**Hand-over after the visit: pick-and-place module with a bare input shaft**

The customer builds assembly machines and moves small parts from a feeder to a nest. He wants a compact unit that lifts a gripper, carries it across and lowers it without tilting. It returns when the shaft reverses. We supply no motor. Volume: 300 a year.

**Motion**
- Across 130 to 170 mm, vertical 50 to 70 mm, set by hand without steps
- Last 20 mm of approach straight down at full vertical stroke
- Out and back in 1.2 s; end positions repeat within ±0.03 mm
- 10 million cycles, two shifts

**Loads**
- 1.6 kg including gripper
- 65 N vertical thrust and 50 N side force at the gripper
- The customer's drive gives 5 Nm at most, lands at 0.05 m/s or slower, and has a holding brake

**Fits**
- Machine column: four M6 on 266 x 135 mm, 9 mm centring sleeves, and an opening 90 mm wide up the middle
- Drive: 40 mm register, four M5 on a 52 mm circle, 12 mm bore for 25 mm of shaft, 4 x 5 Woodruff key
- Gripper: two M4, 20 mm apart, one above the other

**Limits**
- 360 mm wide, 220 mm high without the moving part that carries the gripper, 140 mm in front of the column
- 8.5 kg

**Surroundings**
- Dry, clean hall. Front and sides closed; top and bottom may be open
- Room for two 6 mm gripper hoses inside
- End-position signals at 24 V DC, PNP, M8 three-pole plugs; their lamps readable from the front with the unit closed
- The customer supplies guard and emergency stop

We have milling, turning, grinding, sheet-metal, welding and printing in house, and regular suppliers for castings, mouldings, forgings, profiles, heat treatment and coatings.

# The design

## What one shaft has to do

One reversing shaft must give two straight movements, one after the other. At full vertical stroke I divide 70 mm into 25 mm of straight leg and a bend of 45 mm radius. The longest path is then 2 x 25 + π x 45 + 80 = 271 mm. In 0.6 s with a sinusoidal speed curve it peaks at π x 0.271 / 1.2 = 0.71 m/s, so the bend adds at most 0.71² / 0.045 = 11 m/s². At the same speed a 20 mm radius would add 25 m/s².

Load cases:
- **Drive:** 5 Nm at the shortest lever radius, 55 mm, is 91 N.
- **Side force:** 50 N acts 153 mm below the roller that holds the slide sideways: 7.7 Nm on the guides.
- **Lifting:** about 2 kg of slide and payload weighs 20 N. Accelerating it at π x 0.71 / 0.6 = 3.7 m/s² adds 7 N.

## Choosing the path and its adjustment

| Question | Option | Result |
|---|---|---|
| Path | Swinging arm that keeps the gripper level | For 170 x 70 mm its radius is 86.6 mm; it drifts 6.5 mm sideways in the last 20 mm. Out |
| | Slotted lever pushing a roller round a track | Straight legs from one shaft. **Chosen** |
| Stroke across | One-piece track plates, exchanged | A plate for every stroke; not stepless. Out |
| | Two outer cams sliding over a centre cam | 20 mm a side gives 130 to 170 mm. **Chosen** |
| End stops | Fixed to the housing | Must be moved at every new stroke. Out |
| | Carried by the outer cams | Leg, stop and switch move together. **Chosen** |
| Slide joint | One plate between crossed ball blocks | Both 25 x 25 mm hole patterns coincide, so the screws collide. Out |
| | Two plates, screwed and dowelled | Each block has its own screws. **Chosen** |

## The lever and its falling thrust

The shaft sits 70 mm above the lower edge and the top run at 125 mm. The lever is therefore nearly level in the legs, where it must push vertically. At the bottom the roller is 15 mm below the shaft, and thrust is T x L / (L² + 15²), with L half the stroke across:

- 130 mm: 73 N
- 144 mm, the delivered setting: 66.6 N
- 170 mm: 57 N

Lowering the shaft cannot cure this: 5 Nm at 85 mm is 59 N at best. I keep the simple lever and report the shortfall.

The roller runs at 55 to 86.3 mm radius, in a slot with centres from 53 to 88 mm. The slot's cheeks are 4.5 mm wide and 8 mm thick. Even one cheek alone, as a cantilever, sees 58 N x 41 mm / 27 mm³ = 88 MPa. The hub is keyed, slit and clamped by an M5 screw, so any play at the key does not show on reversal. Key force is 5000 / 6 = 833 N, or about 46 MPa on its 1.5 x 12 mm flank.

Two 6001 bearings sit 22 mm apart. The lever's 91 N acts 28.5 mm ahead of the front one, which carries 91 x 50.5 / 22 = 209 N.

## A track in three pieces

Two 16 mm needle rollers share one pin. The front one runs in the lever, the rear one in the track. The outer cams reach over the centre cam with 4.8 mm tongues. The roller lies half on the centre cam and half on the tongues, and 3 mm of overlap remains at 170 mm.

The legs place the tool, so they are ground to 16.03 mm. The top run is 16.1 mm, which leaves room for small steps between the pieces. Our grinding covers only the track's straights; the bends are milled to 16.25 mm before hardening, with 3 mm ramps. In each leg a sprung pressure piece pushes on the carriage and takes up the 0.03 mm of roller play.

An M4 screw in the base plate moves each outer cam; two M5 screws in slot nuts clamp it. A steel strip keys all three cams in line.

## Guides and stops

Both slides are MGN15H guides with long blocks, rated 58 Nm at rest. Full lever force acts 108 mm above the cross rail: 91 x 0.108 = 9.8 Nm, a static factor of 5.9. Each block lies against a reference edge on its plate, which sets the two rails square.

M6 stroke screws land on hardened sleeves, 28 mm to either side of the vertical rail's centre line. I estimate the landing moment at 5 Nm. Two dowels 12 mm apart carry it: 417 N each, or 17 MPa in the crossbar. A rubber buffer in each sleeve only quietens the contact; steel sets the position.

## Pieces at 300 a year

| Pieces | Material | Process and what it asks |
|---|---|---|
| Base plate, side plates, sensor rails | Aluminium 6063-T6 | Extruded: slots run the full length; holes and precise faces are machined |
| Cover | Aluminium 5052-H32 | Laser-cut, edges broken, rolled to one radius |
| Cams, lever | 16MnCr5 | Milled, cased; the cams ground on the track's straights, the lever on its slot's flanks |
| Roller pin | 16MnCr5 | Turned, cased, ground |
| Shaft | 42CrMo4 | Turned, key seats milled, journals ground |
| Carriage plates | 42CrMo4 | Milled; edge and dowel holes in one setting |
| Bearing flange, spacers | Aluminium 6061-T6 | Turned |
| Crossbar, brackets, magnet posts | Aluminium 6061-T6 | Milled; the posts from sawn square bar |
| Stroke screws, sleeves, cam adjusters | Stainless 420 | Turned, hardened |
| Guide strip | C45 | Sawn bar, ground edges |
| Pin bush | 100Cr6 | Turned, hardened, ends ground |

Bought: ball guides, bearings, rollers, shim rings, circlips, keys, slot nuts, pressure pieces, buffers, magnets, switches, plugs and their clips, window panes, key-hole plugs, cable holders and fasteners.

## Signals and hoses

Magnets in posts on the crossbar work the switches; the posts pass 2 mm behind the sensor rails. Each switch lead runs to an M8 plug clipped to its rail and moves with its cam. The customer's cables enter from below. In front of the crossbar screw the hoses have 46 mm in mid-travel and 19 mm behind the sensor rails at the ends, and two M3 holes in the crossbar take a hose holder.

## Building and servicing it

1. Assemble shaft, bearings and flange; screw them to the base plate's back.
2. Slide in the slot nuts. Fit strip, cross rail and cams.
3. Clamp on the lever, then pass the pin with its rollers through it into the track.
4. Fit the rear carriage plate. Build the vertical slide aside and offer it to pin and dowels.
5. Add stops and sensors, set both ends, then fit side plates, key-hole plugs and the cover with its panes.

To change the stroke, take off the cover (four screws), pull the key-hole plugs, slacken the clamps and turn each adjuster through its side plate.

## Check against the brief

- **Strokes:** met, 130 to 170 and 50 to 70 mm.
- **Straight approach:** met, 25 mm, of which 22 mm is ground.
- **Gripper stays upright, 1.6 kg:** met; guide factor 5.9.
- **65 N thrust:** missed. It holds only up to about 147 mm across, before friction and weight; upward it is missed at every stroke, with 73 - 20 = 53 N even at 130 mm. At 170 mm it is 57 N before weight; 65 N there needs 5.7 Nm, and upward, against 20 N of weight, 5.7 x 85 / 65 = 7.5 Nm. My question to the customer: will 57 N do there, upward 57 - 20 = 37 N, or can he fit a reduction of at least 7.5 / 5 = 1.5, plus friction, between drive and shaft? Lever, shaft and guides must then be checked at the higher torque.
- **50 N side force:** met, 7.7 Nm against 58 Nm at rest.
- **1.2 s and ±0.03 mm:** to be tested with the customer's drive.
- **10 million cycles:** to be tested.
- **Size:** met, 324 x 193 x 124.5 mm with the key-hole plugs, of 360 x 220 x 140 mm allowed.
- **Mass:** met by estimate, 7.6 kg of 8.5 kg.
- **Column, drive and gripper fits:** met. Column: four holes for M6 on 266 x 135 mm with 9 mm sleeve seats, and a 66 mm flange in the 90 mm opening. Drive: 40 mm register, four M5 on 52 mm, 25 mm of 12 mm shaft with a 4 x 5 key. Gripper: two holes for M4, 20 mm apart, one above the other.
- **Signals:** met, one 24 V PNP switch with a three-pole M8 plug at each end. **Lamps:** met by the sum that follows; 130 and 170 mm are still to be tested. There the switches stand 7 mm inboard and 13 mm outboard of their place at 144 mm, so a window 10.5 mm wide would hide them. It takes 10.5 + 7 + 13 = 30.5 mm. The windows are 33 mm wide on the bow; seen from the front they are clear from 76.2 to 107.6 mm off centre, or 31.4 mm, and the switches stand at 82 to 102 mm. At 60 mm high they show the whole switch at every vertical stroke.
- **Closed front and sides:** met. Left open, the two windows and the 7.5 mm key hole in each side plate would miss this. A clear pane, 43 x 70 x 1 mm, is stuck over each window by a 5 mm edge. It sits outside: at 170 mm the sensor rails' corners reach 356.2 mm of the cover's 358 mm inner radius. A rubber plug closes each key hole and pulls out by its 12 mm head.
- **Hose room:** met, 19 mm deep at the narrowest place.

Trade-offs I accept: the stops absorb no real energy, so a drive that lands too fast will hit steel. Only screws locate the side plates. Some walls beside screw heads are thin. The cover comes off by hand at every new stroke, and square edges could cut. So the cover's outline, the outer edges at the side plates' ends and the rear mouth of the flange's bore have chamfers of 0.35 to 0.5 mm. The other edges of these pieces within a hand's reach, such as the rims of windows and holes, are drawn square and brushed before anodising.

The model below has no reduction for more thrust. I hold its release until the customer has answered on that.

design.py (build123d, millimetres) builds the pieces and their assembly, and ends with product, the parts list, where each made piece names the folder of its shop programs. Its other words: bodies: what moves as one, the first standing still; joins: how the copies of a body hold; joints: a tree, each at 0 in the pose drawn; after: joints that move first; holds_by: the pair that keeps a setting, or hand, or load; flexible: thin and springy; stops: copies that meet at the end of a range; loops: pins that close a linkage; couples: gears, screws, belts and cables; followers: pushed along until they touch; cables: drawn only; order: each copy with the way it comes from, and how far; show: about six seconds of the product at work; stands: false if it is held, hung or bolted down; mounted: what a wall, door or bench holds; pushed: stays until it is moved on; bends: pressed aside as the other moves; carries: the load of its use; yearly: how many are made in a year; spec: the ratings, loads, sizes and flows of such a product; aside: pushed off its place meanwhile; tools: tool points with their payload; tolerances: datums, sizes and fits that matter, by piece. Part 1 of 2:

FILE: design.py
"""Cam-guided pick-and-place module with a bare input shaft and a bowed cover."""
from math import asin, atan2, cos, degrees, radians, sin, sqrt, tan

from build123d import *


# Flat pieces lie as on the wall: X across, Y up from the housing's lower edge, Z out from its back.

# Metric threads and socket screws
PITCH = {2: 0.4, 3: 0.5, 4: 0.7, 5: 0.8, 6: 1}
TAP_DRILL = {3: 2.5, 4: 3.3, 5: 4.2, 6: 5}
CLEARANCE = {2: 2.2, 3: 3.4, 4: 4.5, 5: 5.5, 6: 6.6}
COUNTERBORE = {2: 4.2, 3: 6.2, 4: 8, 5: 9.5, 6: 11.5}
HEAD_D = {2: 3.8, 3: 5.5, 4: 7, 5: 8.5, 6: 10}
HEX_KEY = {2: 1.5, 3: 2.5, 4: 3, 5: 4, 6: 5}
FINE_PITCH = 1
DOWEL_D, DOWEL_L, DOWEL_TIGHT, DOWEL_FREE = 4, 12, 3.98, 4.02
LEAD_IN, M4_RELIEF = 0.4, (3, 2)

# Housing
WIDTH, HEIGHT = 320, 180
SIDE_T, SIDE_FRONT_T, SIDE_STEP = 18, 23, (70, 72.5)
SIDE_SLOT_OUT, SLOT_LIP = 39.5, 0.5
SIDE_SLOT = [(3.25, 0), (3.25, 2), (6.5, 2), (6.5, 4.5), (3.5, 7.5)]  # half width, depth
SIDE_SCREW_OUT, SIDE_SCREW_EDGE, SIDE_SCREW_SINK, SIDE_SCREW_L = 11, 11, 7, 25
SIDE_TAP = 17
ACCESS_D = 7.5
KEY_PLUG_STEM, KEY_PLUG_HEAD = (ACCESS_D + 0.2, 8), (12, 2)  # diameter, length
HAND_EDGE = 0.5  # breaks the edges that hands touch
COVER_R, COVER_T, CROWN = 360, 2, 124.5
COVER_ANGLE, COVER_SCREW_ANGLE, WINDOW_ANGLE = 25.65, 24.7, 14.85
COVER_AXIS = CROWN - COVER_R
COVER_SCREW_EDGE, COVER_SCREW_L, COVER_TAP, COVER_GAP = 16.5, 10, 9, 0.3
WINDOW_UP, WINDOW_L, WINDOW_W, WINDOW_R = 79, 60, 33, 4  # shows the whole switch at every stroke
PANE_T, PANE_LAP = 1, 5
WASHER_M4, WASHER_M6 = (4.3, 9, 0.8), (6.4, 12, 1.6)

# Base plate
BASE_L, BASE_T, BASE_EDGE = WIDTH - 2 * SIDE_T, 22, 0.8
SLOT = [(3, 0), (3, 2), (5.5, 2), (5.5, 4), (3, 6.5)]  # T-slot 6: half width, depth
HOLDER_SLOT_UP, UPPER_SLOT_UP = 169, 146
LOWER_SLOT_UP = 45
REAR_SLOTS_UP = (34, 146)
CHAMBERS = [(70, 11, 25, 16), (116.5, 8, 44, 10), (32.5, 14, 10, 10)]  # up, out, height, depth
MOUNT_ACROSS, MOUNT_EDGE, MOUNT_CHAMFER = 133, 22.5, 0.6
SLEEVE_SEAT_D, SLEEVE_SEAT_DEPTH = 9, 2  # for 9 mm centring sleeves
HOLDERS_ACROSS, HOLDER_D, HOLDER_PROUD, HOLDER_FOOT, HOLDER_LEG = (-69, 45), 16, 7, 8, 3
STRIP_UP, STRIP_W, STRIP_SINK = 121.5, 10, 3
STRIP_L, STRIP_T, STRIP_PLAY, STRIP_SCREW_ACROSS = 200, 5, 0.03, 75
M3_SINK = 3.2
NUT_L, NUT_BALL_D, NUT_BALL_AT = 14, 3, 4.8

# Path of the roller: two legs, two bends and the top run
Y_STROKE, Y_STROKE_RANGE, Z_STROKE = 144, (130, 170), 70
BEND_R, RUN_UP, SHAFT_UP, OVERRUN = 45, 125, 70, 2
LEG = Y_STROKE / 2
BEND_ACROSS, BEND_UP = LEG - BEND_R, RUN_UP - BEND_R
LEAN = 9  # the lever stands so far right of upright
ARM = RUN_UP - SHAFT_UP
PIN_ACROSS = ARM * tan(radians(LEAN))
SWING = 90 + degrees(atan2(Z_STROKE - ARM, LEG))

# Cams, each outer one about the centre of its bend
CAM_T, CAM_TOP, CAM_EDGE, TONGUE_L, CENTRE_T, CENTRE_W = 16, 73, 80, 20, 11, 40
CAM_BOTTOM, CAM_INNER_R, CENTRE_BOTTOM, TONGUE_GAP = -42, 27, 21, 0.2
TRACK_FLOOR, KEYWAY_DEPTH = 4.5, 2.2
RUN_W, LEG_W = 16.1, 16.03  # the top run has room for the step between three cams; the legs place the tool, and fit the roller closely
LAP, LAP_TOP, RAMP_L, RAMP = 3, 58, 1.5, 0.2  # the centre piece still laps the tongues at the widest stroke, and their flanks end in ramps
BEND_W, EASE_L = 16.25, 3  # the bends can't be ground, so their flanks stand back by what the quench may move them, and ramps join them to the ground straights
TRACK_END = BEND_R - Z_STROKE - OVERRUN
CAM_SCREWS = [(37, UPPER_SLOT_UP - BEND_UP), (59, LOWER_SLOT_UP - BEND_UP)]
CENTRE_SCREWS = [(0, UPPER_SLOT_UP - BEND_UP), (0, 29)]
M5_SINK, CAM_SINK, DOWEL_HOLE_DEPTH = 5, 6, DOWEL_L / 2
CAM_FRONT, CAM_SIDE = BASE_T + CAM_T, BEND_ACROSS + CAM_EDGE
ADJUSTER_UP, ADJUSTER_OUT = HEIGHT / 2, 25.5
SETTING = [stroke / 2 - LEG for stroke in Y_STROKE_RANGE]
ADJUSTER_ACROSS, ADJUSTER_L, ADJUSTER_TAP = CAM_SIDE + SETTING[1], 24, 24.5
COLLAR_D, COLLAR_T, ADJUSTER_HEAD_D, ADJUSTER_HEAD_L = 14, 4.8, 6, 6
POCKET_W, POCKET_L, POCKET_DEPTH = 5, 20, 4

# Input shaft and its bearings
SHAFT_D, SHAFT_SEAT_D, SHAFT_COLLAR_D, SHAFT_END = 12, 12.01, 15, -40  # bearing seat m5
BEARING_D, BEARING_W, INNER_RING_D = 28, 8, 17.1  # 6001
FRONT_BEARING, REAR_BEARING = 10.5, -11.5
FLANGE_D, FLANGE_T, PILOT_D, PILOT_L, SPIGOT_D, SPIGOT_L, LIP_D = 66, 12, 36, 22, 40, 3, 24
PILOT_PLAY, FLANGE_PCD, FLANGE_SINK, FLANGE_TAP = 0.03, 52, 5.5, 11.5
BORE_GROOVE, BORE_CLIP_T = (29.4, 1.3), 1.2  # DIN 472, 28 mm
SHAFT_GROOVE, SHAFT_CLIP_T = (11.5, 1.1), 1  # DIN 471, 12 mm
COLLAR_FROM, SPACER_D, SPACER_PLAY = REAR_BEARING + BEARING_W, 27.9, 0.1
SPACER_L = FRONT_BEARING - COLLAR_FROM - SPACER_PLAY  # shorter than the shaft's collar, so that no press force passes through the balls
LEVER_SPACER_BORE, LEVER_SPACER_D = 12.1, 16
KEY_W, KEY_H, KEY_D, KEY_SINK, KEYWAY_TOP = 4, 5, 13, 3.5, 7.8  # Woodruff key DIN 6888, 4 x 5
KEY_SEAT_W, DRIVE_KEY_OUT = 3.98, -28

# Lever
LEVER_BACK, HUB_T, LEVER_T, LEVER_W, LEVER_TIP, HUB_TOP, TAIL = 33, 14, 8, 25, 99, 14, 21
LEVER_SLOT, LEVER_SLOT_W = (53, 88), 16.03  # the roller runs from 55 to 86.3, and to 86.7 at the track's very end
SLIT_W, CLAMP_DOWN, TAIL_CHAMFER = 1.5, 13.5, 2
KEYS_OUT = (LEVER_BACK + HUB_T / 2, DRIVE_KEY_OUT)

# Rollers and their pin
ROLLER_D, ROLLER_W, JOURNAL_D = 16, 7.8, 7  # track roller RNAST5
ROLLER_PLAY, ROLLER_WASHER_T, BUSH_BORE = 0.1, 1, 6.1
JOURNAL_OUT = BASE_T + CENTRE_T - ROLLER_W / 2 - ROLLER_PLAY  # the cam roller lies half on the centre piece and half on the tongues
JOURNAL_L = 2 * (ROLLER_W + 2 * ROLLER_PLAY + ROLLER_WASHER_T)
PIN_HEAD_D, PIN_HEAD_T, PIN_SHANK_D, PIN_THREAD_L, PIN_L = 13, 1.5, 5.98, 11.5, 46
ROLLER_WASHER = (7.1, 13, ROLLER_WASHER_T)
SOCKET_AF, SOCKET_DEPTH = 3, 3

# Ball guides MGN15H, with the long block
RAIL_W, RAIL_H, RACE = 15, 10, (3.8, 8.4, 1.8)
BLOCK_W, BLOCK_L, BLOCK_BODY_L, BLOCK_H, BLOCK_LIFT = 32, 58.8, 43.4, 16, 4
BLOCK_HOLES, BLOCK_TAP, BLOCK_SINK, BALL_PLAY = 25, 4, 4, 0.05
CAP_SCREWS, CAP_SINK, CAP_TAP = [(-12, 9), (12, 9)], 3, 4
GUIDE_UP, Y_RAIL_L, RAIL_PITCH, RAIL_HOLES, RAIL_SINK = 17, 240, 40, 6, 4.5
SEAT_DEPTH, SEAT_L, SEAT_W, SEAT_R, RAIL_TAP = 2, 250, 16, 4.5, 7.5
PLATE_W, PLATE_H, PLATE_T, PLATE_R, PLATE_HOLES = 52, 38, 6.5, 2, (42, 26)
SHOULDER_H, SHOULDER_GAP = 3.5, 0.2
Y_RAIL_OUT = BASE_T - SEAT_DEPTH
PLATES_OUT = Y_RAIL_OUT + BLOCK_H + PLATE_T
Z_RAIL_OUT = PLATES_OUT + PLATE_T + BLOCK_H
Z_RAIL_L, Z_RAIL_TOP = 225, 174
TOOL_HOLES = (13, 33)  # above the rail's end
BUSH_OUT = JOURNAL_OUT + JOURNAL_L
BUSH_L = Z_RAIL_OUT - RAIL_H - BUSH_OUT

# Crossbar and stroke screws
BAR_TOP, BAR_W, BAR_T, BAR_SHOULDER, BAR_GROOVE = 157, 86, 11, 6, 7
BULGE_W, BULGE_T, BAR_HOLES, BAR_TAP = 21, 3, 24, 5
BAR_H, BAR_END_H, BAR_MID_W, BAR_SCREW, BAR_DOWELS = 24, 12, 42, 13, (7, 19)
DOWEL_POSITION = 0.01  # tolerance zone of the dowel holes in crossbar and rail
GROOVE_PLAY = 0.12  # the widest MGN15 rail still goes into the narrowest groove
MAGNET_D, MAGNET_T, MAGNET_ACROSS, MAGNET_IN, GLUE_GAP = 5, 4, 17, 4, 0.1
POST_W, POST_L, POST_DOWN, POST_SINK, POST_TAP, POST_SEAT_R = 8, 26, 20, 1.5, 8, 3.5
MAGNET_DOWN = POST_DOWN - (POST_W - MAGNET_T) / 2
STROKE_ACROSS, STROKE_TOP = 28, 180.5
STROKE_L, STROKE_HEAD_D, STROKE_HEAD_T = 40, 10, 3
BAR_BACK = Z_RAIL_OUT - BAR_GROOVE
STROKE_OUT = BAR_BACK + BAR_T / 2

# Stops, the bracket about its lower screw in the cam's edge
STOP_UP = STROKE_TOP - STROKE_L - Z_STROKE
BRACKET_OUT, BRACKET_UP, BRACKET_T, BRACKET_TAP = 31, 51, 9, 9
BRACKET_SCREWS, BRACKET_DOWELS = (0, 24), (-7.5, 16.5)
BRACKET_OUTLINE = [(-7, -13), (7, -13), (7, -24), (24, -24), (50, -11), (50, 5), (7, 5), (7, 29), (-7, 29)]
SHELF = (22, 50, -11, 5, 17)  # back, front, bottom, top, reach
STOP_D, STOP_L, STOP_HEAD_D, STOP_HEAD_T, STOP_AF = 10, 30, 13, 4, 11
BUFFER_D, BUFFER_L, BUFFER_PROUD, BUFFER_SEAT_D, BUFFER_ROOM = 4, 20, 1, 3.8, (5, 14.5)  # about 3 N press it flush, with what its seat squeezes out
PLUNGER_UP, PLUNGER_OUT, PLUNGER_L = 32.5, PLATES_OUT + PLATE_T / 2, 20  # above the mounting screw's head at every setting
PLUNGER_PIN_D, PLUNGER_STROKE, PLUNGER_PRESS = 2.7, 2, 1
PLUNGER_ACROSS = LEG + PLATE_W / 2 - PLUNGER_PRESS + PLUNGER_STROKE

# Sensor rails behind the cover's windows, each about its outermost slot
SENSOR_RAIL_L, SENSOR_RAIL_H, SENSOR_HEAD_T, SENSOR_HEAD_W, SENSOR_SLOTS, SENSOR_PITCH = 82, 22, 7.5, 21.5, 3, 8.5
SENSOR_SLOT = [(2.6, 0), (2.6, 2), (3.3, 2), (3.3, 5.5)]  # for T-slot switches, type 8
SENSOR_WEB, SENSOR_FOOT_T, SENSOR_LIP, KEY_HOLE_D = (7, 9.5), 4, (2.5, 3), 6

# End-position switches
SENSOR_SCREW_ACROSS, SENSOR_SCREWS, SENSOR_TAP = 21, (8, 16), 7.5
SENSOR_ACROSS, SENSOR_OUT, SENSOR_FOOT_UP = LEG + MAGNET_ACROSS, BRACKET_OUT + SHELF[1], 36
SWITCH_L, SWITCH_T, SWITCH_SCREW_UP, SWITCH_UP = 30, 5.2, -10, BAR_TOP - MAGNET_DOWN - Z_STROKE
PLUG_D, PLUG_BODY_D, PLUG_WAIST_L, PLUG_TOP, PLUG_FACE, LEAD_D = 8, 9, 10, 17, -20, 2.9
PLUG_ACROSS, PLUG_UP = SENSOR_ACROSS + SENSOR_SCREW_ACROSS, SENSOR_FOOT_UP + SENSOR_RAIL_L - SENSOR_SCREWS[1]
HOLD_AXIS, HOLD_WALL, HOLD_MOUTH, HOLD_FLOOR = 8.5, 1.2, 7.2, 1.3
PLUG_OUT = SENSOR_OUT + SENSOR_FOOT_T + HOLD_AXIS

HANDS = (-1, 1)
ON_FLOOR = (Align.CENTER, Align.CENTER, Align.MIN)
HANGING = (Align.CENTER, Align.CENTER, Align.MAX)

MOUNT_HOLES = [(h * MOUNT_ACROSS, up) for h in HANDS for up in (MOUNT_EDGE, HEIGHT - MOUNT_EDGE)]
RAIL_SCREWS = [(k - (RAIL_HOLES - 1) / 2) * RAIL_PITCH for k in range(RAIL_HOLES)]
FLANGE_SCREWS = [(FLANGE_PCD / 2 * cos(radians(a)), FLANGE_PCD / 2 * sin(radians(a))) for a in (45, 135, 225, 315)]
DRIVE_HOLES = [(FLANGE_PCD / 2 * cos(radians(a)), FLANGE_PCD / 2 * sin(radians(a))) for a in (0, 90, 180, 270)]
SIDE_SCREWS = [h * (HEIGHT / 2 - SIDE_SCREW_EDGE) for h in HANDS]
COVER_SCREWS = [h * (HEIGHT / 2 - COVER_SCREW_EDGE) for h in HANDS]


def corners(width, height):
    return [(i * width / 2, j * height / 2) for i, j in ((-1, -1), (1, -1), (1, 1), (-1, 1))]


BLOCK_SCREWS = corners(BLOCK_HOLES, BLOCK_HOLES)
PLATE_SCREWS = corners(*PLATE_HOLES)
PLATE_DOWELS = [(h * PLATE_HOLES[0] / 2, 0) for h in HANDS]


def drilled(d, depth):
    """A hole going down from each current location."""
    Cylinder(d / 2, depth, align=HANGING, mode=Mode.SUBTRACT)


def tapped(size, depth):
    """A blind thread, drilled three pitches deeper."""
    drilled(size, depth)
    drilled(TAP_DRILL[size], depth + 3 * PITCH[size])


def counterbored(size, sink, depth):
    drilled(COUNTERBORE[size], sink)
    drilled(CLEARANCE[size], depth)


def lead_in(d, size=LEAD_IN):
    Cone(d / 2, d / 2 + size, size, align=HANGING, mode=Mode.SUBTRACT)


def mouth(part, z):
    """The edges that the last cut left in the face at that height."""
    return part.edges(Select.LAST).filter_by_position(Axis.Z, z, z).filter_by(lambda edge: edge.bounding_box().size.Z < 1e-6)


def groove(start, d, width):
    """Round a shank on the Z axis, down to that diameter."""
    with BuildSketch(Plane.XY.offset(start), mode=Mode.PRIVATE) as ring:
        Circle(d)
        Circle(d / 2, mode=Mode.SUBTRACT)
    extrude(ring.sketch, amount=width, mode=Mode.SUBTRACT)


def hex_socket(face, af, depth):
    with BuildSketch(face, mode=Mode.PRIVATE) as hexagon:
        RegularPolygon(af / 2, 6, major_radius=False)
    extrude(hexagon.sketch, amount=depth, dir=-face.z_dir, mode=Mode.SUBTRACT)


def t_slot(half):
    """A slot's outline, its mouth on the X axis and its depth along +Y."""
    return [*half, *[(-x, y) for x, y in reversed(half)]]


def lipped(half, stock=0):
    """A slot's half outline with a chamfered mouth, which runs on through the stock."""
    width = half[0][0]
    return [(width + SLOT_LIP + stock, -stock), (width, SLOT_LIP), *half[1:]]


def turned(profile):
    """A half section of (diameter, z) points, to revolve about Z."""
    with BuildSketch(Plane.XZ, mode=Mode.PRIVATE) as half:
        Polygon(*[(d / 2, z) for d, z in profile], align=None)
    return half.sketch


def on_bow(radius, angle):
    """A point of the cover's bow: out, across."""
    return COVER_AXIS + radius * cos(radians(angle)), radius * sin(radians(angle))


# ---------------------------------------------------------------- housing

def base_section(stock=0):
    """The extrusion: X up, Y out. It comes with stock on front and back, which are milled flat."""
    with BuildSketch(mode=Mode.PRIVATE) as section:
        with Locations((0, -stock)):
            Rectangle(HEIGHT, BASE_T + 2 * stock, align=Align.MIN)
        chamfer(section.vertices().group_by(Axis.X)[-1], BASE_EDGE + stock)
        with Locations(*[Location((up, BASE_T), 180) for up in (HOLDER_SLOT_UP, UPPER_SLOT_UP, LOWER_SLOT_UP)],
                       *[Location((up, 0)) for up in REAR_SLOTS_UP], Location((HEIGHT, SIDE_SCREW_OUT), 90)):
            Polygon(*t_slot(lipped(SLOT, stock)), align=None, mode=Mode.SUBTRACT)
        for up, out, height, depth in CHAMBERS:
            with Locations((up, out)):
                RectangleRounded(height, depth, 3, mode=Mode.SUBTRACT)
    return section.sketch


def rail_seat():
    """Its lower edge is the rail's reference."""
    with BuildSketch(mode=Mode.PRIVATE) as seat:
        with Locations((0, GUIDE_UP - RAIL_W / 2)):
            RectangleRounded(SEAT_L, SEAT_W, SEAT_R, align=(Align.CENTER, Align.MIN))
    return seat.sketch


def make_base_plate():
    with BuildPart() as part:
        extrude(Plane.YZ * base_section(), amount=BASE_L / 2, both=True)
        with Locations((0, STRIP_UP, BASE_T)):
            Box(BASE_L, STRIP_W, STRIP_SINK, align=HANGING, mode=Mode.SUBTRACT)
        extrude(Pos(0, 0, Y_RAIL_OUT) * rail_seat(), amount=SEAT_DEPTH, mode=Mode.SUBTRACT)
        with BuildSketch(Plane.XY.offset(BASE_T)):  # for the adjusters' collars
            with Locations(*[(h * (ADJUSTER_ACROSS + COLLAR_T / 2), ADJUSTER_UP) for h in HANDS]):
                SlotOverall(POCKET_L, POCKET_W, rotation=90)
        extrude(amount=-POCKET_DEPTH, mode=Mode.SUBTRACT)
        with Locations(*[(x, y, BASE_T) for x, y in MOUNT_HOLES]):
            drilled(CLEARANCE[6], BASE_T)
            lead_in(CLEARANCE[6], MOUNT_CHAMFER)
        with Locations((0, SHAFT_UP, BASE_T)):
            drilled(PILOT_D, BASE_T)
        with Locations(*[(x, GUIDE_UP, Y_RAIL_OUT) for x in RAIL_SCREWS]):
            tapped(3, RAIL_TAP)
        with Locations(*[(h * STRIP_SCREW_ACROSS, STRIP_UP, BASE_T) for h in HANDS]):
            drilled(3, BASE_T / 2)
        with Locations((0, BEND_UP + CENTRE_SCREWS[1][1], BASE_T)):
            drilled(5, BASE_T / 2)
        with Locations(*[Location((x, SHAFT_UP + y), (180, 0, 0)) for x, y in FLANGE_SCREWS]):
            tapped(5, FLANGE_TAP)
        with Locations(Location((0, SHAFT_UP), (180, 0, 0))):
            lead_in(PILOT_D)
        with Locations(*[Location(hole, (180, 0, 0)) for hole in MOUNT_HOLES]):
            drilled(SLEEVE_SEAT_D, SLEEVE_SEAT_DEPTH)
        with Locations(*[Location((h * BASE_L / 2, HEIGHT / 2 + up, SIDE_SCREW_OUT), (0, h * 90, 0)) for h in HANDS for up in SIDE_SCREWS]):
            tapped(6, SIDE_TAP)
    return part.part


def side_section():
    """The extrusion: X out, Y in from the outer face. Its front edge follows the cover, behind a lip."""
    inner_r = COVER_R - COVER_T
    lip = COVER_ANGLE + degrees(COVER_GAP / COVER_R)
    outer, inner = degrees(asin(WIDTH / 2 / COVER_R)), degrees(asin((WIDTH / 2 - SIDE_FRONT_T) / inner_r))
    bow = [on_bow(COVER_R, outer), on_bow(COVER_R, lip), on_bow(inner_r, lip), on_bow(inner_r, inner)]
    corner, lip_top, lip_root, nose = [(out, WIDTH / 2 - across) for out, across in bow]
    with BuildSketch(mode=Mode.PRIVATE) as section:
        with BuildLine():
            Polyline(nose, (SIDE_STEP[1], SIDE_FRONT_T), (SIDE_STEP[0], SIDE_T), (0, SIDE_T), (0, 0), corner, lip_top, lip_root)
            RadiusArc(lip_root, nose, -inner_r)
        make_face()
        fillet(section.vertices().sort_by_distance(corner)[0], 1.5)
        with Locations(Location((SIDE_SLOT_OUT, SIDE_T), 180)):
            Polygon(*t_slot(lipped(SIDE_SLOT)), align=None, mode=Mode.SUBTRACT)
    return section.sketch


def cover_screw_seats():
    """Where the cover screws enter a side plate."""
    out, across = on_bow(COVER_R - COVER_T, COVER_SCREW_ANGLE)
    normal = Vector(1, 0, 0).rotate(Axis.Z, -COVER_SCREW_ANGLE)
    return [Plane((out, WIDTH / 2 - across, z), z_dir=normal) for z in COVER_SCREWS]


def make_side_plate():
    with BuildPart() as part:
        extrude(side_section(), amount=HEIGHT / 2, both=True)
        chamfer([edge for end in (0, -1) for edge in part.edges().group_by(Axis.Z)[end] if edge.center().Y < 4], HAND_EDGE)  # from the back round to the lip
        with Locations(*[Location((SIDE_SCREW_OUT, 0, z), (90, 0, 0)) for z in SIDE_SCREWS]):
            counterbored(6, SIDE_SCREW_SINK, SIDE_T)
        with Locations(Location((ADJUSTER_OUT, 0, 0), (90, 0, 0))):
            drilled(ACCESS_D, SIDE_T)
        with Locations(*[seat.offset(1) for seat in cover_screw_seats()]):
            tapped(4, COVER_TAP + 1)
    return part.part


def window_outline(lap=0):
    with BuildSketch(mode=Mode.PRIVATE) as window:
        RectangleRounded(WINDOW_W + 2 * lap, WINDOW_L + 2 * lap, WINDOW_R + lap)
    return window.sketch


def cover_plane(angle, up):
    """Tangent to the cover's outside."""
    out, across = on_bow(COVER_R, angle)
    return Plane((across, up, out), x_dir=Vector(1, 0, 0).rotate(Axis.Y, angle), z_dir=Vector(0, 0, 1).rotate(Axis.Y, angle))


def make_cover():
    with BuildPart() as part:
        with BuildSketch(Plane.YZ) as section:
            with Locations((0, CROWN)):
                Rectangle(HEIGHT, COVER_T, align=(Align.MIN, Align.MAX))
            chamfer(section.vertices(), HAND_EDGE)
        bow = Axis((0, 0, COVER_AXIS), (0, 1, 0))
        revolve(part.pending_faces.pop().rotate(bow, -COVER_ANGLE), bow, 2 * COVER_ANGLE)
        with Locations(*[cover_plane(h * COVER_ANGLE, HEIGHT / 2).offset(-depth) for h in HANDS for depth in (0, COVER_T)]):
            Box(HAND_EDGE, 2 * HEIGHT, HAND_EDGE, rotation=(0, 45, 0), mode=Mode.SUBTRACT)
        for h in HANDS:
            extrude(cover_plane(h * WINDOW_ANGLE, WINDOW_UP) * window_outline(), amount=2 * COVER_T, both=True, mode=Mode.SUBTRACT)
        with Locations(*[cover_plane(h * COVER_SCREW_ANGLE, HEIGHT / 2 + up) for h in HANDS for up in COVER_SCREWS]):
            Hole(CLEARANCE[4] / 2, 2 * COVER_T)
    return part.part


def make_window_pane():
    """It follows the cover's outside, and its edge is stuck on round the window."""
    with BuildPart() as part:
        extrude(window_outline(PANE_LAP), amount=2 * PANE_T, both=True)
        with Locations((0, 0, -COVER_R)):
            Cylinder(COVER_R + PANE_T, HEIGHT, rotation=(90, 0, 0), mode=Mode.INTERSECT)
            Cylinder(COVER_R, HEIGHT, rotation=(90, 0, 0), mode=Mode.SUBTRACT)
    return part.part


def make_key_plug():
    """Z = 0 is the side plate's outer face."""
    with BuildPart() as part:
        Cylinder(KEY_PLUG_HEAD[0] / 2, KEY_PLUG_HEAD[1], align=ON_FLOOR)
        Cylinder(KEY_PLUG_STEM[0] / 2, KEY_PLUG_STEM[1], align=HANGING)
    return part.part


# ---------------------------------------------------------------- cams

def cam_outline():
    with BuildSketch(mode=Mode.PRIVATE) as outline:
        with BuildLine():
            Polyline((0, CAM_INNER_R), (-TONGUE_L, CAM_INNER_R), (-TONGUE_L, CAM_TOP), (CAM_EDGE, CAM_TOP),
                     (CAM_EDGE, CAM_BOTTOM), (CAM_INNER_R, CAM_BOTTOM), (CAM_INNER_R, 0))
            CenterArc((0, 0), CAM_INNER_R, 0, 90)
        make_face()
    return outline.sketch


def cam_step():
    """What is cut away behind the tongues, for the centre piece."""
    with BuildSketch(mode=Mode.PRIVATE) as step:
        Polygon((-TONGUE_L, 0), (LAP, 0), (LAP, LAP_TOP), (0, CAM_TOP), (-TONGUE_L, CAM_TOP), align=None)
    return step.sketch


def cam_track():
    """Top run, bend and leg."""
    with BuildSketch(mode=Mode.PRIVATE) as track:
        with BuildLine():
            Line(*[(-TONGUE_L, BEND_R + side * (RUN_W / 2 + RAMP)) for side in HANDS])
            for side in HANDS:
                run, bend, leg = (BEND_R + side * width / 2 for width in (RUN_W, BEND_W, LEG_W))
                Polyline((-TONGUE_L, run + side * RAMP), (RAMP_L - TONGUE_L, run), (-EASE_L, run), (0, bend))
                CenterArc((0, 0), bend, 0, 90)
                Polyline((bend, 0), (leg, -EASE_L), (leg, TRACK_END))
            CenterArc((BEND_R, TRACK_END), LEG_W / 2, 180, 180)
        make_face()
    return track.sketch


def make_right_cam():
    with BuildPart() as part:
        extrude(cam_outline(), amount=CAM_T)
        extrude(Pos(0, 0, TRACK_FLOOR) * cam_track(), amount=CAM_T, mode=Mode.SUBTRACT)
        chamfer(mouth(part, CAM_T).filter_by(lambda edge: edge.center().X > -TONGUE_L), LEAD_IN)
        extrude(cam_step(), amount=CENTRE_T + TONGUE_GAP, mode=Mode.SUBTRACT)
        with Locations((0, STRIP_UP - BEND_UP)):
            Box(CAM_EDGE, STRIP_W, KEYWAY_DEPTH, align=(Align.MIN, Align.CENTER, Align.MIN), mode=Mode.SUBTRACT)
        with Locations(*[(x, y, CAM_T) for x, y in CAM_SCREWS]):
            counterbored(5, CAM_SINK, CAM_T)
        edge = Plane.YZ.offset(CAM_EDGE)
        with Locations(edge * Pos(ADJUSTER_UP - BEND_UP, ADJUSTER_OUT - BASE_T)):
            tapped(4, ADJUSTER_TAP)
        with Locations(edge * Pos(BRACKET_UP - BEND_UP, BRACKET_OUT - BASE_T)):
            with Locations(*[(up, 0) for up in BRACKET_DOWELS]):
                drilled(DOWEL_TIGHT, DOWEL_HOLE_DEPTH)
            with Locations(*[(up, 0) for up in BRACKET_SCREWS]):
                tapped(5, BRACKET_TAP)
    return part.part


def make_left_cam():
    with BuildPart() as part:
        add(mirror(make_right_cam(), Plane.YZ, mode=Mode.PRIVATE))
    return part.part


CENTRE_END = CENTRE_W / 2 + LAP
CENTRE_HALF = [(CENTRE_END, CENTRE_BOTTOM), (CENTRE_END, LAP_TOP - 1), (CENTRE_W / 2, CAM_TOP)]
CENTRE_FLANK = [(-CENTRE_END, RAMP), (RAMP_L - CENTRE_END, 0), (CENTRE_END - RAMP_L, 0), (CENTRE_END, RAMP)]


def centre_outline():
    with BuildSketch(mode=Mode.PRIVATE) as outline:
        Polygon(*t_slot(CENTRE_HALF), align=None)
    return outline.sketch


def make_centre_cam():
    with BuildPart() as part:
        extrude(centre_outline(), amount=CENTRE_T)
        with BuildSketch(Plane.XY.offset(TRACK_FLOOR)):
            Polygon(*[(-h * x, BEND_R + h * (RUN_W / 2 + back)) for h in HANDS for x, back in CENTRE_FLANK], align=None)
        extrude(amount=CENTRE_T, mode=Mode.SUBTRACT)
        chamfer(mouth(part, CENTRE_T).filter_by(lambda edge: abs(edge.center().Y - BEND_R) < RUN_W / 2 + RAMP), LEAD_IN)
        with Locations((0, STRIP_UP - BEND_UP)):
            Box(2 * CENTRE_END, STRIP_W, KEYWAY_DEPTH, align=ON_FLOOR, mode=Mode.SUBTRACT)
        with Locations(*[(x, y, CENTRE_T) for x, y in CENTRE_SCREWS]):
            counterbored(5, M5_SINK, CENTRE_T)
    return part.part


def make_guide_strip():
    with BuildPart() as part:
        Box(STRIP_L, STRIP_W - STRIP_PLAY, STRIP_T, align=ON_FLOOR)
        chamfer(part.edges().filter_by(Axis.X).group_by(Axis.Z)[-1], LEAD_IN)
        with Locations(*[(h * STRIP_SCREW_ACROSS, 0, STRIP_T) for h in HANDS]):
            counterbored(3, M3_SINK, STRIP_T)
    return part.part


ADJUSTER_TOP = COLLAR_T + ADJUSTER_HEAD_L
ADJUSTER_SHANK = [(3, -ADJUSTER_L), (4, 0.5 - ADJUSTER_L), (4, 0), (COLLAR_D, 0)]
ADJUSTER_HEAD = [(ADJUSTER_HEAD_D - 2 * LEAD_IN, ADJUSTER_TOP), (ADJUSTER_HEAD_D, ADJUSTER_TOP - LEAD_IN), (ADJUSTER_HEAD_D, COLLAR_T), (COLLAR_D, COLLAR_T)]


def key_socket(face):
    """A 3 mm hexagon socket, with room for the broach's chips under it."""
    hex_socket(face, SOCKET_AF, SOCKET_DEPTH)
    with Locations(face):
        drilled(SOCKET_AF, SOCKET_DEPTH + 1)


def make_cam_adjuster():
    with BuildPart() as part:
        revolve(turned([(0, -ADJUSTER_L), *ADJUSTER_SHANK, *reversed(ADJUSTER_HEAD), (0, ADJUSTER_TOP)]), Axis.Z)
        groove(-M4_RELIEF[1], *M4_RELIEF)
        key_socket(Plane.XY.offset(ADJUSTER_TOP))
    return part.part


# ---------------------------------------------------------------- shaft and lever

FLANGE_BACK, CLIP_OUT = -FLANGE_T - SPIGOT_L, FRONT_BEARING + BEARING_W
PILOT_SIDE = [(PILOT_D - 2, PILOT_L), (PILOT_D - PILOT_PLAY, PILOT_L - 1), (PILOT_D - PILOT_PLAY, 0), (FLANGE_D - 1, 0), (FLANGE_D, -0.5)]
DRIVE_SIDE = [(SPIGOT_D - 1, FLANGE_BACK), (SPIGOT_D, FLANGE_BACK + 0.5), (SPIGOT_D, -FLANGE_T), (FLANGE_D - 1, -FLANGE_T), (FLANGE_D, 0.5 - FLANGE_T)]
FLANGE_BORE = [(BEARING_D + 1, PILOT_L), (BEARING_D, PILOT_L - 0.5), (BEARING_D, REAR_BEARING), (LIP_D, REAR_BEARING),
               (LIP_D, FLANGE_BACK + HAND_EDGE), (LIP_D + 2 * HAND_EDGE, FLANGE_BACK)]


def make_bearing_flange():
    """The host's drive centres on its 40 mm spigot and is held by four M5."""
    with BuildPart() as part:
        revolve(turned([*DRIVE_SIDE, *reversed(PILOT_SIDE), *FLANGE_BORE]), Axis.Z)
        with Locations((0, 0, CLIP_OUT + BORE_GROOVE[1])):
            drilled(*BORE_GROOVE)
        with Locations(*[Location((x, y, -FLANGE_T), (180, 0, 0)) for x, y in FLANGE_SCREWS]):
            counterbored(5, FLANGE_SINK, FLANGE_T)
        with Locations(*DRIVE_HOLES):
            drilled(5, FLANGE_T)
    return part.part


def make_ring(bore, outside, length):
    with BuildPart() as part:
        Cylinder(outside / 2, length, align=ON_FLOOR)
        Hole(bore / 2)
    return part.part


def make_bearing_spacer():
    return make_ring(LIP_D, SPACER_D, SPACER_L)


LEVER_SPACER_L = LEVER_BACK - CLIP_OUT


def make_lever_spacer():
    return make_ring(LEVER_SPACER_BORE, LEVER_SPACER_D, LEVER_SPACER_L)


KEY_CENTRE, SHAFT_NOSE = SHAFT_D / 2 - KEY_SINK + KEY_D / 2, LEVER_BACK + HUB_T
SHAFT_TAIL = [(SHAFT_D - 1, SHAFT_END), (SHAFT_D, SHAFT_END + 0.5), (SHAFT_D, COLLAR_FROM), (SHAFT_COLLAR_D, COLLAR_FROM)]
SHAFT_FRONT = [(SHAFT_D - 1, SHAFT_NOSE), (SHAFT_D, SHAFT_NOSE - 0.5), (SHAFT_D, FRONT_BEARING), (SHAFT_COLLAR_D, FRONT_BEARING)]


def make_shaft():
    """Each bearing is pressed on from its own end, up to the collar between them."""
    with BuildPart() as part:
        revolve(turned([(0, SHAFT_END), *SHAFT_TAIL, *reversed(SHAFT_FRONT), (0, SHAFT_NOSE)]), Axis.Z)
        with Locations((0, 0, REAR_BEARING), (0, 0, FRONT_BEARING)):
            Cylinder(SHAFT_SEAT_D / 2, BEARING_W, align=ON_FLOOR)
        groove(REAR_BEARING - SHAFT_GROOVE[1], *SHAFT_GROOVE)
        with Locations(*[(0, KEY_CENTRE, z) for z in KEYS_OUT]):
            Cylinder(KEY_D / 2, KEY_SEAT_W, rotation=(0, 90, 0), mode=Mode.SUBTRACT)
    return part.part


def lever_outline():
    with BuildSketch(mode=Mode.PRIVATE) as outline:
        with Locations((0, -TAIL)):
            Rectangle(LEVER_W, TAIL + LEVER_TIP - LEVER_W / 2, align=(Align.CENTER, Align.MIN))
        chamfer(outline.vertices().group_by(Axis.Y)[0], TAIL_CHAMFER)
        with Locations((0, LEVER_TIP - LEVER_W / 2)):
            Circle(LEVER_W / 2)
    return outline.sketch


def lever_slot(width=LEVER_SLOT_W):
    with BuildSketch(mode=Mode.PRIVATE) as slot:
        with Locations((0, sum(LEVER_SLOT) / 2)):
            SlotCenterToCenter(LEVER_SLOT[1] - LEVER_SLOT[0], width, rotation=90)
    return slot.sketch


def make_lever():
    with BuildPart() as part:
        extrude(lever_outline(), amount=HUB_T)
        with Locations((0, HUB_TOP)):
            Box(LEVER_W, LEVER_TIP, HUB_T - LEVER_T, align=(Align.CENTER, Align.MIN, Align.MIN), mode=Mode.SUBTRACT)
        extrude(lever_slot(), amount=HUB_T, mode=Mode.SUBTRACT)
        chamfer(mouth(part, HUB_T), LEAD_IN)
        Hole(SHAFT_D / 2)
        with Locations(Rot(180, 0, 0)):
            lead_in(SHAFT_D)
        Box(KEY_W, KEYWAY_TOP, HUB_T, align=(Align.CENTER, Align.MIN, Align.MIN), mode=Mode.SUBTRACT)
        Box(SLIT_W, TAIL, HUB_T, align=(Align.CENTER, Align.MAX, Align.MIN), mode=Mode.SUBTRACT)
        with Locations(Location((-LEVER_W / 2, -CLAMP_DOWN, HUB_T / 2), (0, -90, 0))):
            counterbored(5, M5_SINK, LEVER_W / 2)
            drilled(5, LEVER_W)
    return part.part


# ---------------------------------------------------------------- slides

PIN_THREAD_FROM = PIN_L - PIN_THREAD_L
PIN_PROFILE = [(4.6, PIN_L), (6, PIN_L - 0.7), (6, PIN_THREAD_FROM), (PIN_SHANK_D, PIN_THREAD_FROM), (PIN_SHANK_D, JOURNAL_L),
               (JOURNAL_D, JOURNAL_L), (JOURNAL_D, 0), (PIN_HEAD_D, 0), (PIN_HEAD_D, -PIN_HEAD_T)]


def make_roller_pin():
    """A key in its tip holds it while the nut is tightened."""
    with BuildPart() as part:
        revolve(turned([(0, -PIN_HEAD_T), *reversed(PIN_PROFILE), (0, PIN_L)]), Axis.Z)
        key_socket(Plane.XY.offset(PIN_L))
    return part.part


def make_pin_bush():
    return make_ring(BUSH_BORE, PIN_HEAD_D, BUSH_L)


def plate_outline():
    with BuildSketch(mode=Mode.PRIVATE) as outline:
        RectangleRounded(PLATE_W, PLATE_H, PLATE_R)
    return outline.sketch


def block_seat(far):
    """Across a block's seat, from its reference edge to the far side, with a lead-in at each: X across, Y out of the joint face."""
    floor, rim, edge = -PLATE_T, -PLATE_T - SHOULDER_H, BLOCK_W / 2
    with BuildSketch(mode=Mode.PRIVATE) as seat:
        Polygon((edge + LEAD_IN, rim), (edge, rim + LEAD_IN), (edge, floor), (-far, floor), (-far, rim + LEAD_IN), (-far - LEAD_IN, rim), align=None)
    return seat.sketch


def carriage_plate(seat, joint_hole, dowel_hole):
    """Z = 0 is the face that meets the other plate. The ball block lies in the seat underneath, against a reference edge that is true to the dowel holes."""
    with BuildPart() as part:
        extrude(plate_outline(), amount=-PLATE_T - SHOULDER_H)
        extrude(seat, amount=PLATE_W, both=True, mode=Mode.SUBTRACT)
        with Locations(*BLOCK_SCREWS):
            counterbored(3, BLOCK_SINK, PLATE_T)
        with Locations(*PLATE_SCREWS):
            drilled(joint_hole, PLATE_T + SHOULDER_H)
        with Locations(*PLATE_DOWELS):
            drilled(dowel_hole, PLATE_T + SHOULDER_H)
            lead_in(dowel_hole)
    return part.part


def make_rear_plate():
    return carriage_plate(Plane.YZ * block_seat(PLATE_H / 2), 4, DOWEL_TIGHT)


def make_front_plate():
    return carriage_plate(Plane.XZ * block_seat(BLOCK_W / 2 + SHOULDER_GAP), CLEARANCE[4], DOWEL_FREE)


BAR_HALF = [(BAR_W / 2 - BAR_SHOULDER, 0), (BAR_W / 2, -BAR_SHOULDER), (BAR_W / 2, -BAR_END_H), (BAR_MID_W / 2, -BAR_END_H), (BAR_MID_W / 2, -BAR_H)]
BAR_OUTLINE = [*[(-x, y) for x, y in BAR_HALF], *reversed(BAR_HALF)]
POST_WALL, POST_SCREWS = MAGNET_ACROSS - POST_W / 2, [(h * MAGNET_ACROSS, -POST_DOWN) for h in HANDS]


def crossbar_outline():
    """From the front, Y = 0 at its top."""
    with BuildSketch(mode=Mode.PRIVATE) as outline:
        Polygon(*BAR_OUTLINE, align=None)
        fillet([outline.vertices().sort_by_distance((h * BAR_MID_W / 2, -BAR_END_H))[0] for h in HANDS], 3.5)
    return outline.sketch


def make_crossbar():
    """Two dowels, tight in both it and the rail, take the stops' force and their reversing moment without play; a screw between them holds it on."""
    with BuildPart() as part:
        extrude(crossbar_outline(), amount=BAR_T)
        with BuildSketch(Plane.XZ):
            Polygon((-BULGE_W / 2 - BULGE_T, BAR_T), (BULGE_W / 2 + BULGE_T, BAR_T), (BULGE_W / 2, BAR_T + BULGE_T), (-BULGE_W / 2, BAR_T + BULGE_T), align=None)
        extrude(amount=BAR_H)
        Box(RAIL_W + GROOVE_PLAY, BAR_H, BAR_GROOVE, align=(Align.CENTER, Align.MAX, Align.MIN), mode=Mode.SUBTRACT)
        with BuildSketch(Plane.XY.offset(BAR_T - POST_SINK)):  # seats whose inner walls clock the magnet posts
            with Locations(*[(h * (POST_WALL + BAR_H / 2), -BAR_END_H - BAR_H / 2) for h in HANDS]):
                RectangleRounded(BAR_H, BAR_H, POST_SEAT_R)
        extrude(amount=BAR_T, mode=Mode.SUBTRACT)
        with Locations((0, 0, BAR_T + BULGE_T)):
            with Locations((0, -BAR_SCREW), *POST_SCREWS):
                drilled(CLEARANCE[4], BAR_T + BULGE_T)
            with Locations(*[(0, -down) for down in BAR_DOWELS]):
                drilled(DOWEL_TIGHT, BAR_T)
        with Locations(*[Location((0, -down, BAR_GROOVE), (180, 0, 0)) for down in BAR_DOWELS]):
            lead_in(DOWEL_TIGHT)
        with Locations(Location((0, 0, BAR_T / 2), (-90, 0, 0))):
            with GridLocations(2 * STROKE_ACROSS, 0, 2, 1):
                drilled(6, BAR_END_H)
            with GridLocations(BAR_HOLES, 0, 2, 1):  # for the user's hose holder
                tapped(3, BAR_TAP)
    return part.part


def make_magnet_post():
    """It carries a magnet from the crossbar out to the sensor rail, with the magnet's axis along the switch's slot."""
    with BuildPart() as part:
        Box(POST_W, POST_W, POST_L, align=ON_FLOOR)
        with Locations(Rot(180, 0, 0)):
            tapped(4, POST_TAP)
        with Locations(Location((0, POST_W / 2, POST_L - MAGNET_IN), (-90, 0, 0))):
            drilled(MAGNET_D + GLUE_GAP, MAGNET_T)
    return part.part


STROKE_RELIEF = (4.6, 2)
STROKE_SHANK = [(4.6, STROKE_L), (6, STROKE_L - 0.7), (6, STROKE_HEAD_T), (STROKE_HEAD_D, STROKE_HEAD_T)]


def make_stroke_screw():
    with BuildPart() as part:
        revolve(turned([(0, 0), (STROKE_HEAD_D - 2 * LEAD_IN, 0), (STROKE_HEAD_D, LEAD_IN), *reversed(STROKE_SHANK), (0, STROKE_L)]), Axis.Z)
        groove(STROKE_HEAD_T, *STROKE_RELIEF)
        key_socket(Plane.XY.offset(STROKE_L))
    return part.part


# ---------------------------------------------------------------- stops and sensors

def bracket_outline():
    """From the side: X out, Y up."""
    with BuildSketch(mode=Mode.PRIVATE) as outline:
        Polygon(*BRACKET_OUTLINE, align=None)
        fillet([outline.vertices().sort_by_distance(BRACKET_OUTLINE[k])[0] for k in (1, 6)], 4.5)
    return outline.sketch


STOP_IN = CAM_SIDE - LEG - STROKE_ACROSS
PLUNGER_HOLE = (PLUNGER_OUT - BRACKET_OUT, PLUNGER_UP - BRACKET_UP)
SENSOR_HOLES = [(SHELF[1], SENSOR_FOOT_UP + up - BRACKET_UP, SENSOR_ACROSS + SENSOR_SCREW_ACROSS - CAM_SIDE) for up in SENSOR_SCREWS]


def make_left_bracket():
    """Two dowels clock it on the cam's edge and take the stop's moment."""
    back, front, bottom, top, reach = SHELF
    with BuildPart() as part:
        extrude(bracket_outline(), amount=BRACKET_T)
        with Locations((back, bottom)):
            Box(front - back, top - bottom, reach, align=(Align.MIN, Align.MIN, Align.MAX))
        with Locations((0, 0, BRACKET_T)):
            with Locations(*[(0, up) for up in BRACKET_DOWELS]):
                drilled(DOWEL_FREE, BRACKET_T)
            with Locations(*[(0, up) for up in BRACKET_SCREWS]):
                drilled(CLEARANCE[5], BRACKET_T)
            with Locations(PLUNGER_HOLE):
                drilled(6, BRACKET_T)
        with Locations(Location((STROKE_OUT - BRACKET_OUT, top, -STOP_IN), (-90, 0, 0))):
            drilled(STOP_D, top - bottom)
        with Locations(*[Location(hole, (0, 90, 0)) for hole in SENSOR_HOLES]):
            tapped(3, SENSOR_TAP)
    return part.part


def make_right_bracket():
    with BuildPart() as part:
        add(mirror(make_left_bracket(), Plane.XY, mode=Mode.PRIVATE))
    return part.part


STOP_SHANK = [(STOP_D - 1.4, -STOP_L), (STOP_D, 0.7 - STOP_L), (STOP_D, -STOP_HEAD_T), (STOP_HEAD_D, -STOP_HEAD_T)]


def make_stop_sleeve():
    with BuildPart() as part:
        revolve(turned([(0, -STOP_L), *STOP_SHANK, (STOP_HEAD_D, -LEAD_IN), (STOP_HEAD_D - 2 * LEAD_IN, 0), (0, 0)]), Axis.Z)
        Box(STOP_AF, 2 * STOP_HEAD_D, STOP_L, align=HANGING, mode=Mode.INTERSECT)
        drilled(BUFFER_SEAT_D, BUFFER_L - BUFFER_PROUD)
        drilled(*BUFFER_ROOM)
    return part.part


def sensor_section():
    """Foot, web and head: X outward, Y out. The foot's lip lies against the bracket's outer face. The inner slots are free for switches at waiting positions."""
    (inner, outer), back, (lip_t, lip_h) = SENSOR_WEB, SENSOR_RAIL_H - SENSOR_HEAD_T, SENSOR_LIP
    face = CAM_SIDE + BRACKET_T - SENSOR_ACROSS
    with BuildSketch(mode=Mode.PRIVATE) as section:
        Polygon((inner, 0), (face, 0), (face, -lip_h), (face + lip_t, -lip_h), (face + lip_t, SENSOR_FOOT_T), (outer, SENSOR_FOOT_T), (outer, SENSOR_RAIL_H),
                (-SENSOR_HEAD_W, SENSOR_RAIL_H), (-SENSOR_HEAD_W, back), (inner, back), align=None)
        fillet(section.vertices().sort_by_distance((face, 0))[1:], 0.8)
        with Locations(*[Location((-k * SENSOR_PITCH, SENSOR_RAIL_H), 180) for k in range(SENSOR_SLOTS)]):
            Polygon(*t_slot(SENSOR_SLOT), align=None, mode=Mode.SUBTRACT)
    return section.sketch


SENSOR_RAIL_HOLES = [(SENSOR_SCREW_ACROSS, h * (SENSOR_RAIL_L / 2 - end)) for h in HANDS for end in SENSOR_SCREWS]
KEY_HOLES = [(BEND_ACROSS + CAM_SCREWS[1][0] - SENSOR_ACROSS, h * (SENSOR_FOOT_UP + SENSOR_RAIL_L / 2 - LOWER_SLOT_UP)) for h in HANDS]


def make_sensor_rail():
    """Drilled at both ends, so that one piece serves left and right."""
    with BuildPart() as part:
        extrude(Plane.XZ * sensor_section(), amount=SENSOR_RAIL_L / 2, both=True)
        with Locations(*[(x, y, SENSOR_FOOT_T) for x, y in SENSOR_RAIL_HOLES]):
            drilled(CLEARANCE[3], SENSOR_FOOT_T)
        with Locations(*[(x, y, SENSOR_RAIL_H) for x, y in KEY_HOLES]):  # lets a key reach the cam's lower screw
            drilled(KEY_HOLE_D, SENSOR_HEAD_T)
    return part.part


# ---------------------------------------------------------------- bought parts

def rail_section(play=0):
    """X across, Y up from the rail's base, with a ball race in each flank."""
    low, high, depth = RACE
    radius = depth / 2 + (high - low) ** 2 / (8 * depth)
    with BuildSketch(mode=Mode.PRIVATE) as section:
        Rectangle(RAIL_W + 2 * play, RAIL_H + play, align=(Align.CENTER, Align.MIN))
        chamfer(section.vertices(), LEAD_IN)
        with Locations(*[(h * (RAIL_W / 2 - depth + radius), (low + high) / 2) for h in HANDS]):
            Circle(radius - play, mode=Mode.SUBTRACT)
    return section.sketch


def make_y_rail():
    with BuildPart() as part:
        extrude(Plane.YZ * rail_section(), amount=Y_RAIL_L / 2, both=True)
        with Locations(*[(x, 0, RAIL_H) for x in RAIL_SCREWS]):
            counterbored(3, RAIL_SINK, RAIL_H)
    return part.part


Z_RAIL_END = Z_RAIL_TOP - Z_RAIL_L
Z_RAIL_TAP_UP, Z_RAIL_TAP = BAR_TOP - BAR_SCREW - RUN_UP, 7


def make_z_rail():
    """About the roller pin; its base, at Z = 0, is the tool face."""
    with BuildPart() as part:
        extrude(Plane.ZX.offset(Z_RAIL_END - RUN_UP) * Rot(0, 0, 90) * rail_section(), amount=Z_RAIL_L)
        drilled(6, RAIL_H)
        with Locations(Location((0, 0, -RAIL_H), (180, 0, 0))):
            lead_in(6)
        with Locations(*[(0, Z_RAIL_END + up - RUN_UP) for up in TOOL_HOLES]):
            drilled(CLEARANCE[4], RAIL_H)
        with Locations((0, Z_RAIL_TAP_UP)):
            drilled(4, Z_RAIL_TAP)
        with Locations(*[(0, BAR_TOP - down - RUN_UP) for down in BAR_DOWELS]):
            drilled(DOWEL_TIGHT, DOWEL_HOLE_DEPTH)
            lead_in(DOWEL_TIGHT)
    return part.part


def make_ball_block():
    """It runs along X on a rail whose base is Z = 0."""
    with BuildPart() as part:
        with Locations((0, 0, BLOCK_H)):
            Box(BLOCK_BODY_L, BLOCK_W, BLOCK_H - BLOCK_LIFT, align=HANGING)
            Box(BLOCK_BODY_L, RAIL_W, 0.3, align=HANGING, mode=Mode.SUBTRACT)
            with Locations(*BLOCK_SCREWS):
                drilled(3, BLOCK_TAP)
        extrude(Plane.YZ * rail_section(BALL_PLAY), amount=BLOCK_L, both=True, mode=Mode.SUBTRACT)
        with Locations(*[Location((h * BLOCK_BODY_L / 2, y, z), (0, h * 90, 0)) for h in HANDS for y, z in CAP_SCREWS]):
            drilled(2, CAP_TAP)
    return part.part

def make_return_cap():
    """Ball return and end seal of a block."""
    with BuildPart() as part:
        with BuildSketch(Plane.YZ.offset(BLOCK_BODY_L / 2)) as face:
            with Locations((0, BLOCK_LIFT)):
                Rectangle(BLOCK_W - 0.6, BLOCK_H - BLOCK_LIFT - 0.6, align=(Align.CENTER, Align.MIN))
            chamfer(face.vertices(), 0.6)
            add(rail_section(2 * BALL_PLAY), mode=Mode.SUBTRACT)
        extrude(amount=(BLOCK_L - BLOCK_BODY_L) / 2)
        with Locations(*[Location((BLOCK_L / 2, y, z), (0, 90, 0)) for y, z in CAP_SCREWS]):
            counterbored(2, CAP_SINK, BLOCK_L / 2)
    return part.part


def make_cap_screw(size, length):
    tip = 0.12 * size
    with BuildPart() as part:
        revolve(turned([(0, -length), (size - 2 * tip, -length), (size, tip - length), (size, 0), (HEAD_D[size], 0),
                        (HEAD_D[size], 0.9 * size), (HEAD_D[size] - 0.2 * size, size), (0, size)]), Axis.Z)
        hex_socket(Plane.XY.offset(size), HEX_KEY[size], 0.55 * size)
    return part.part


def make_button_screw(length):
    with BuildPart() as part:
        with BuildSketch(Plane.XZ):
            with BuildLine():
                Polyline((1.6, 2.2), (0, 2.2), (0, -length), (1.5, -length), (2, 0.5 - length), (2, 0), (3.8, 0), (3.8, 0.35))
                RadiusArc((3.8, 0.35), (1.6, 2.2), -4)
            make_face()
        revolve(axis=Axis.Z)
        hex_socket(Plane.XY.offset(2.2), 2.5, 1.3)
    return part.part


def make_nut(size, af, height, collar=0):
    with BuildPart() as part:
        with BuildSketch():
            RegularPolygon(af / 2, 6, major_radius=False)
        extrude(amount=height)
        edge = 0.06 * af
        revolve(turned([(0, 0), (af, 0), (1.16 * af, edge), (1.16 * af, height - edge), (af, height), (0, height)]), Axis.Z, mode=Mode.INTERSECT)
        if collar:
            with Locations((0, 0, height)):
                Cone(0.47 * af, 0.4 * af, collar, align=ON_FLOOR)
        Hole(size / 2)
    return part.part


def make_pin(d, length, edge):
    with BuildPart() as part:
        Cylinder(d / 2, length, align=ON_FLOOR)
        chamfer(part.edges().filter_by(GeomType.CIRCLE), edge)
    return part.part


def make_slot_nut():
    """Z = 0 is the slot's mouth. A sprung ball keeps it where it is put."""
    with BuildPart() as part:
        with BuildSketch(Plane.YZ):
            Polygon(*[(x, -depth) for x, depth in t_slot([(2.85, 0.5), (2.85, 2), (5.2, 2), (5.2, 3.9), (2.9, 6.2)])][::-1], align=None)
        extrude(amount=NUT_L / 2, both=True)
        with Locations((NUT_BALL_AT, 0, NUT_BALL_D / 2 - SLOT[-1][1])):
            Sphere(NUT_BALL_D / 2)
        Hole(5 / 2)
    return part.part


def make_cable_holder():
    """A mushroom on two barbed legs that snap into the slot; the slits that let them spring are left out"""
    with BuildPart() as part:
        with BuildSketch(Plane.YZ):
            Polygon(*[(x, -depth) for x, depth in t_slot(lipped(SLOT[:2]))][::-1], align=None)
        extrude(amount=HOLDER_FOOT / 2, both=True)
        with BuildSketch(Plane.YZ):
            legs = [(3, 1), (3, 2), (3.4, 2), (2.6, 4), (2, 4), (2, 2)]
            Polygon(*[(x, -depth) for x, depth in t_slot(legs)][::-1], align=None)
        extrude(amount=HOLDER_LEG / 2, both=True)
        rim = HOLDER_PROUD + 1
        with BuildSketch(Plane.XZ):
            with BuildLine():
                Polyline((0, rim + 1.2), (0, 0), (3, 0), (3, HOLDER_PROUD), (HOLDER_D / 2, HOLDER_PROUD), (HOLDER_D / 2, rim))
                TangentArc((0, rim + 1.2), (HOLDER_D / 2, rim), tangent=(1, 0))
            make_face()
        revolve(axis=Axis.Z)
    return part.part


def make_woodruff_key():
    """About its arc's centre."""
    with BuildPart() as part:
        Cylinder(KEY_D / 2, KEY_W, rotation=(0, 90, 0))
        split(bisect_by=Plane.XZ.offset(KEY_D / 2 - KEY_H))
    return part.part


def make_circlip(bore, outside, thickness, gap):
    with BuildPart() as part:
        Cylinder(outside / 2, thickness, align=HANGING)
        Hole(bore / 2)
        Box(gap, outside, thickness, align=(Align.CENTER, Align.MAX, Align.MAX), mode=Mode.SUBTRACT)
    return part.part


def make_plunger_body():
    """Z = 0 is the face that its pin stands out of."""
    with BuildPart() as part:
        add(make_pin(6, PLUNGER_L, 0.6))
        Cylinder(PLUNGER_PIN_D / 2 + BALL_PLAY, 6 + PLUNGER_STROKE, align=ON_FLOOR, mode=Mode.SUBTRACT)
        hex_socket(Plane.XY.offset(PLUNGER_L), SOCKET_AF, SOCKET_DEPTH)
    return part.part


def make_plunger_pin():
    with BuildPart() as part:
        with Locations((0, 0, -PLUNGER_STROKE)):
            Cylinder(PLUNGER_PIN_D / 2, 6 + PLUNGER_STROKE, align=ON_FLOOR)
        fillet(part.edges().sort_by(Axis.Z)[0], 1.2)
    return part.part


def make_switch():
    """Z = 0 is the slot's mouth."""
    with BuildPart() as part:
        with BuildSketch(Plane.XZ):
            Polygon(*[(x, -depth) for x, depth in t_slot([(2.5, 0), (2.5, 2), (3.2, 2), (3.2, SWITCH_T)])][::-1], align=None)
        extrude(amount=SWITCH_L / 2, both=True)
        with Locations((0, SWITCH_SCREW_UP)):
            drilled(3, SWITCH_T)
    return part.part


def make_set_screw(size, length):
    with BuildPart() as part:
        revolve(turned([(0, -length), (0.8 * size, -length), (size, 0.1 * size - length), (size, 0), (0, 0)]), Axis.Z)
        hex_socket(Plane.XY, size / 2, 0.4 * length)
    return part.part


def make_plug():
    """Moulded onto the switch's lead, about the middle of its waist; the pins point along -Z."""
    waist, body = PLUG_WAIST_L / 2, PLUG_WAIST_L / 2 + 6
    with BuildPart() as part:
        revolve(turned([(0, PLUG_FACE), (PLUG_D, PLUG_FACE), (PLUG_D, -body), (PLUG_BODY_D, -body), (PLUG_BODY_D, -waist), (PLUG_D, -waist),
                        (PLUG_D, waist), (PLUG_BODY_D, waist), (PLUG_BODY_D, body), (6, body + 1), (5, PLUG_TOP), (0, PLUG_TOP)]), Axis.Z)
        with Locations((0, 0, PLUG_FACE + 7)):
            drilled(5.8, 7)
            with PolarLocations(1.7, 3, angular_range=270):
                Cylinder(0.5, 6, align=HANGING)
    return part.part
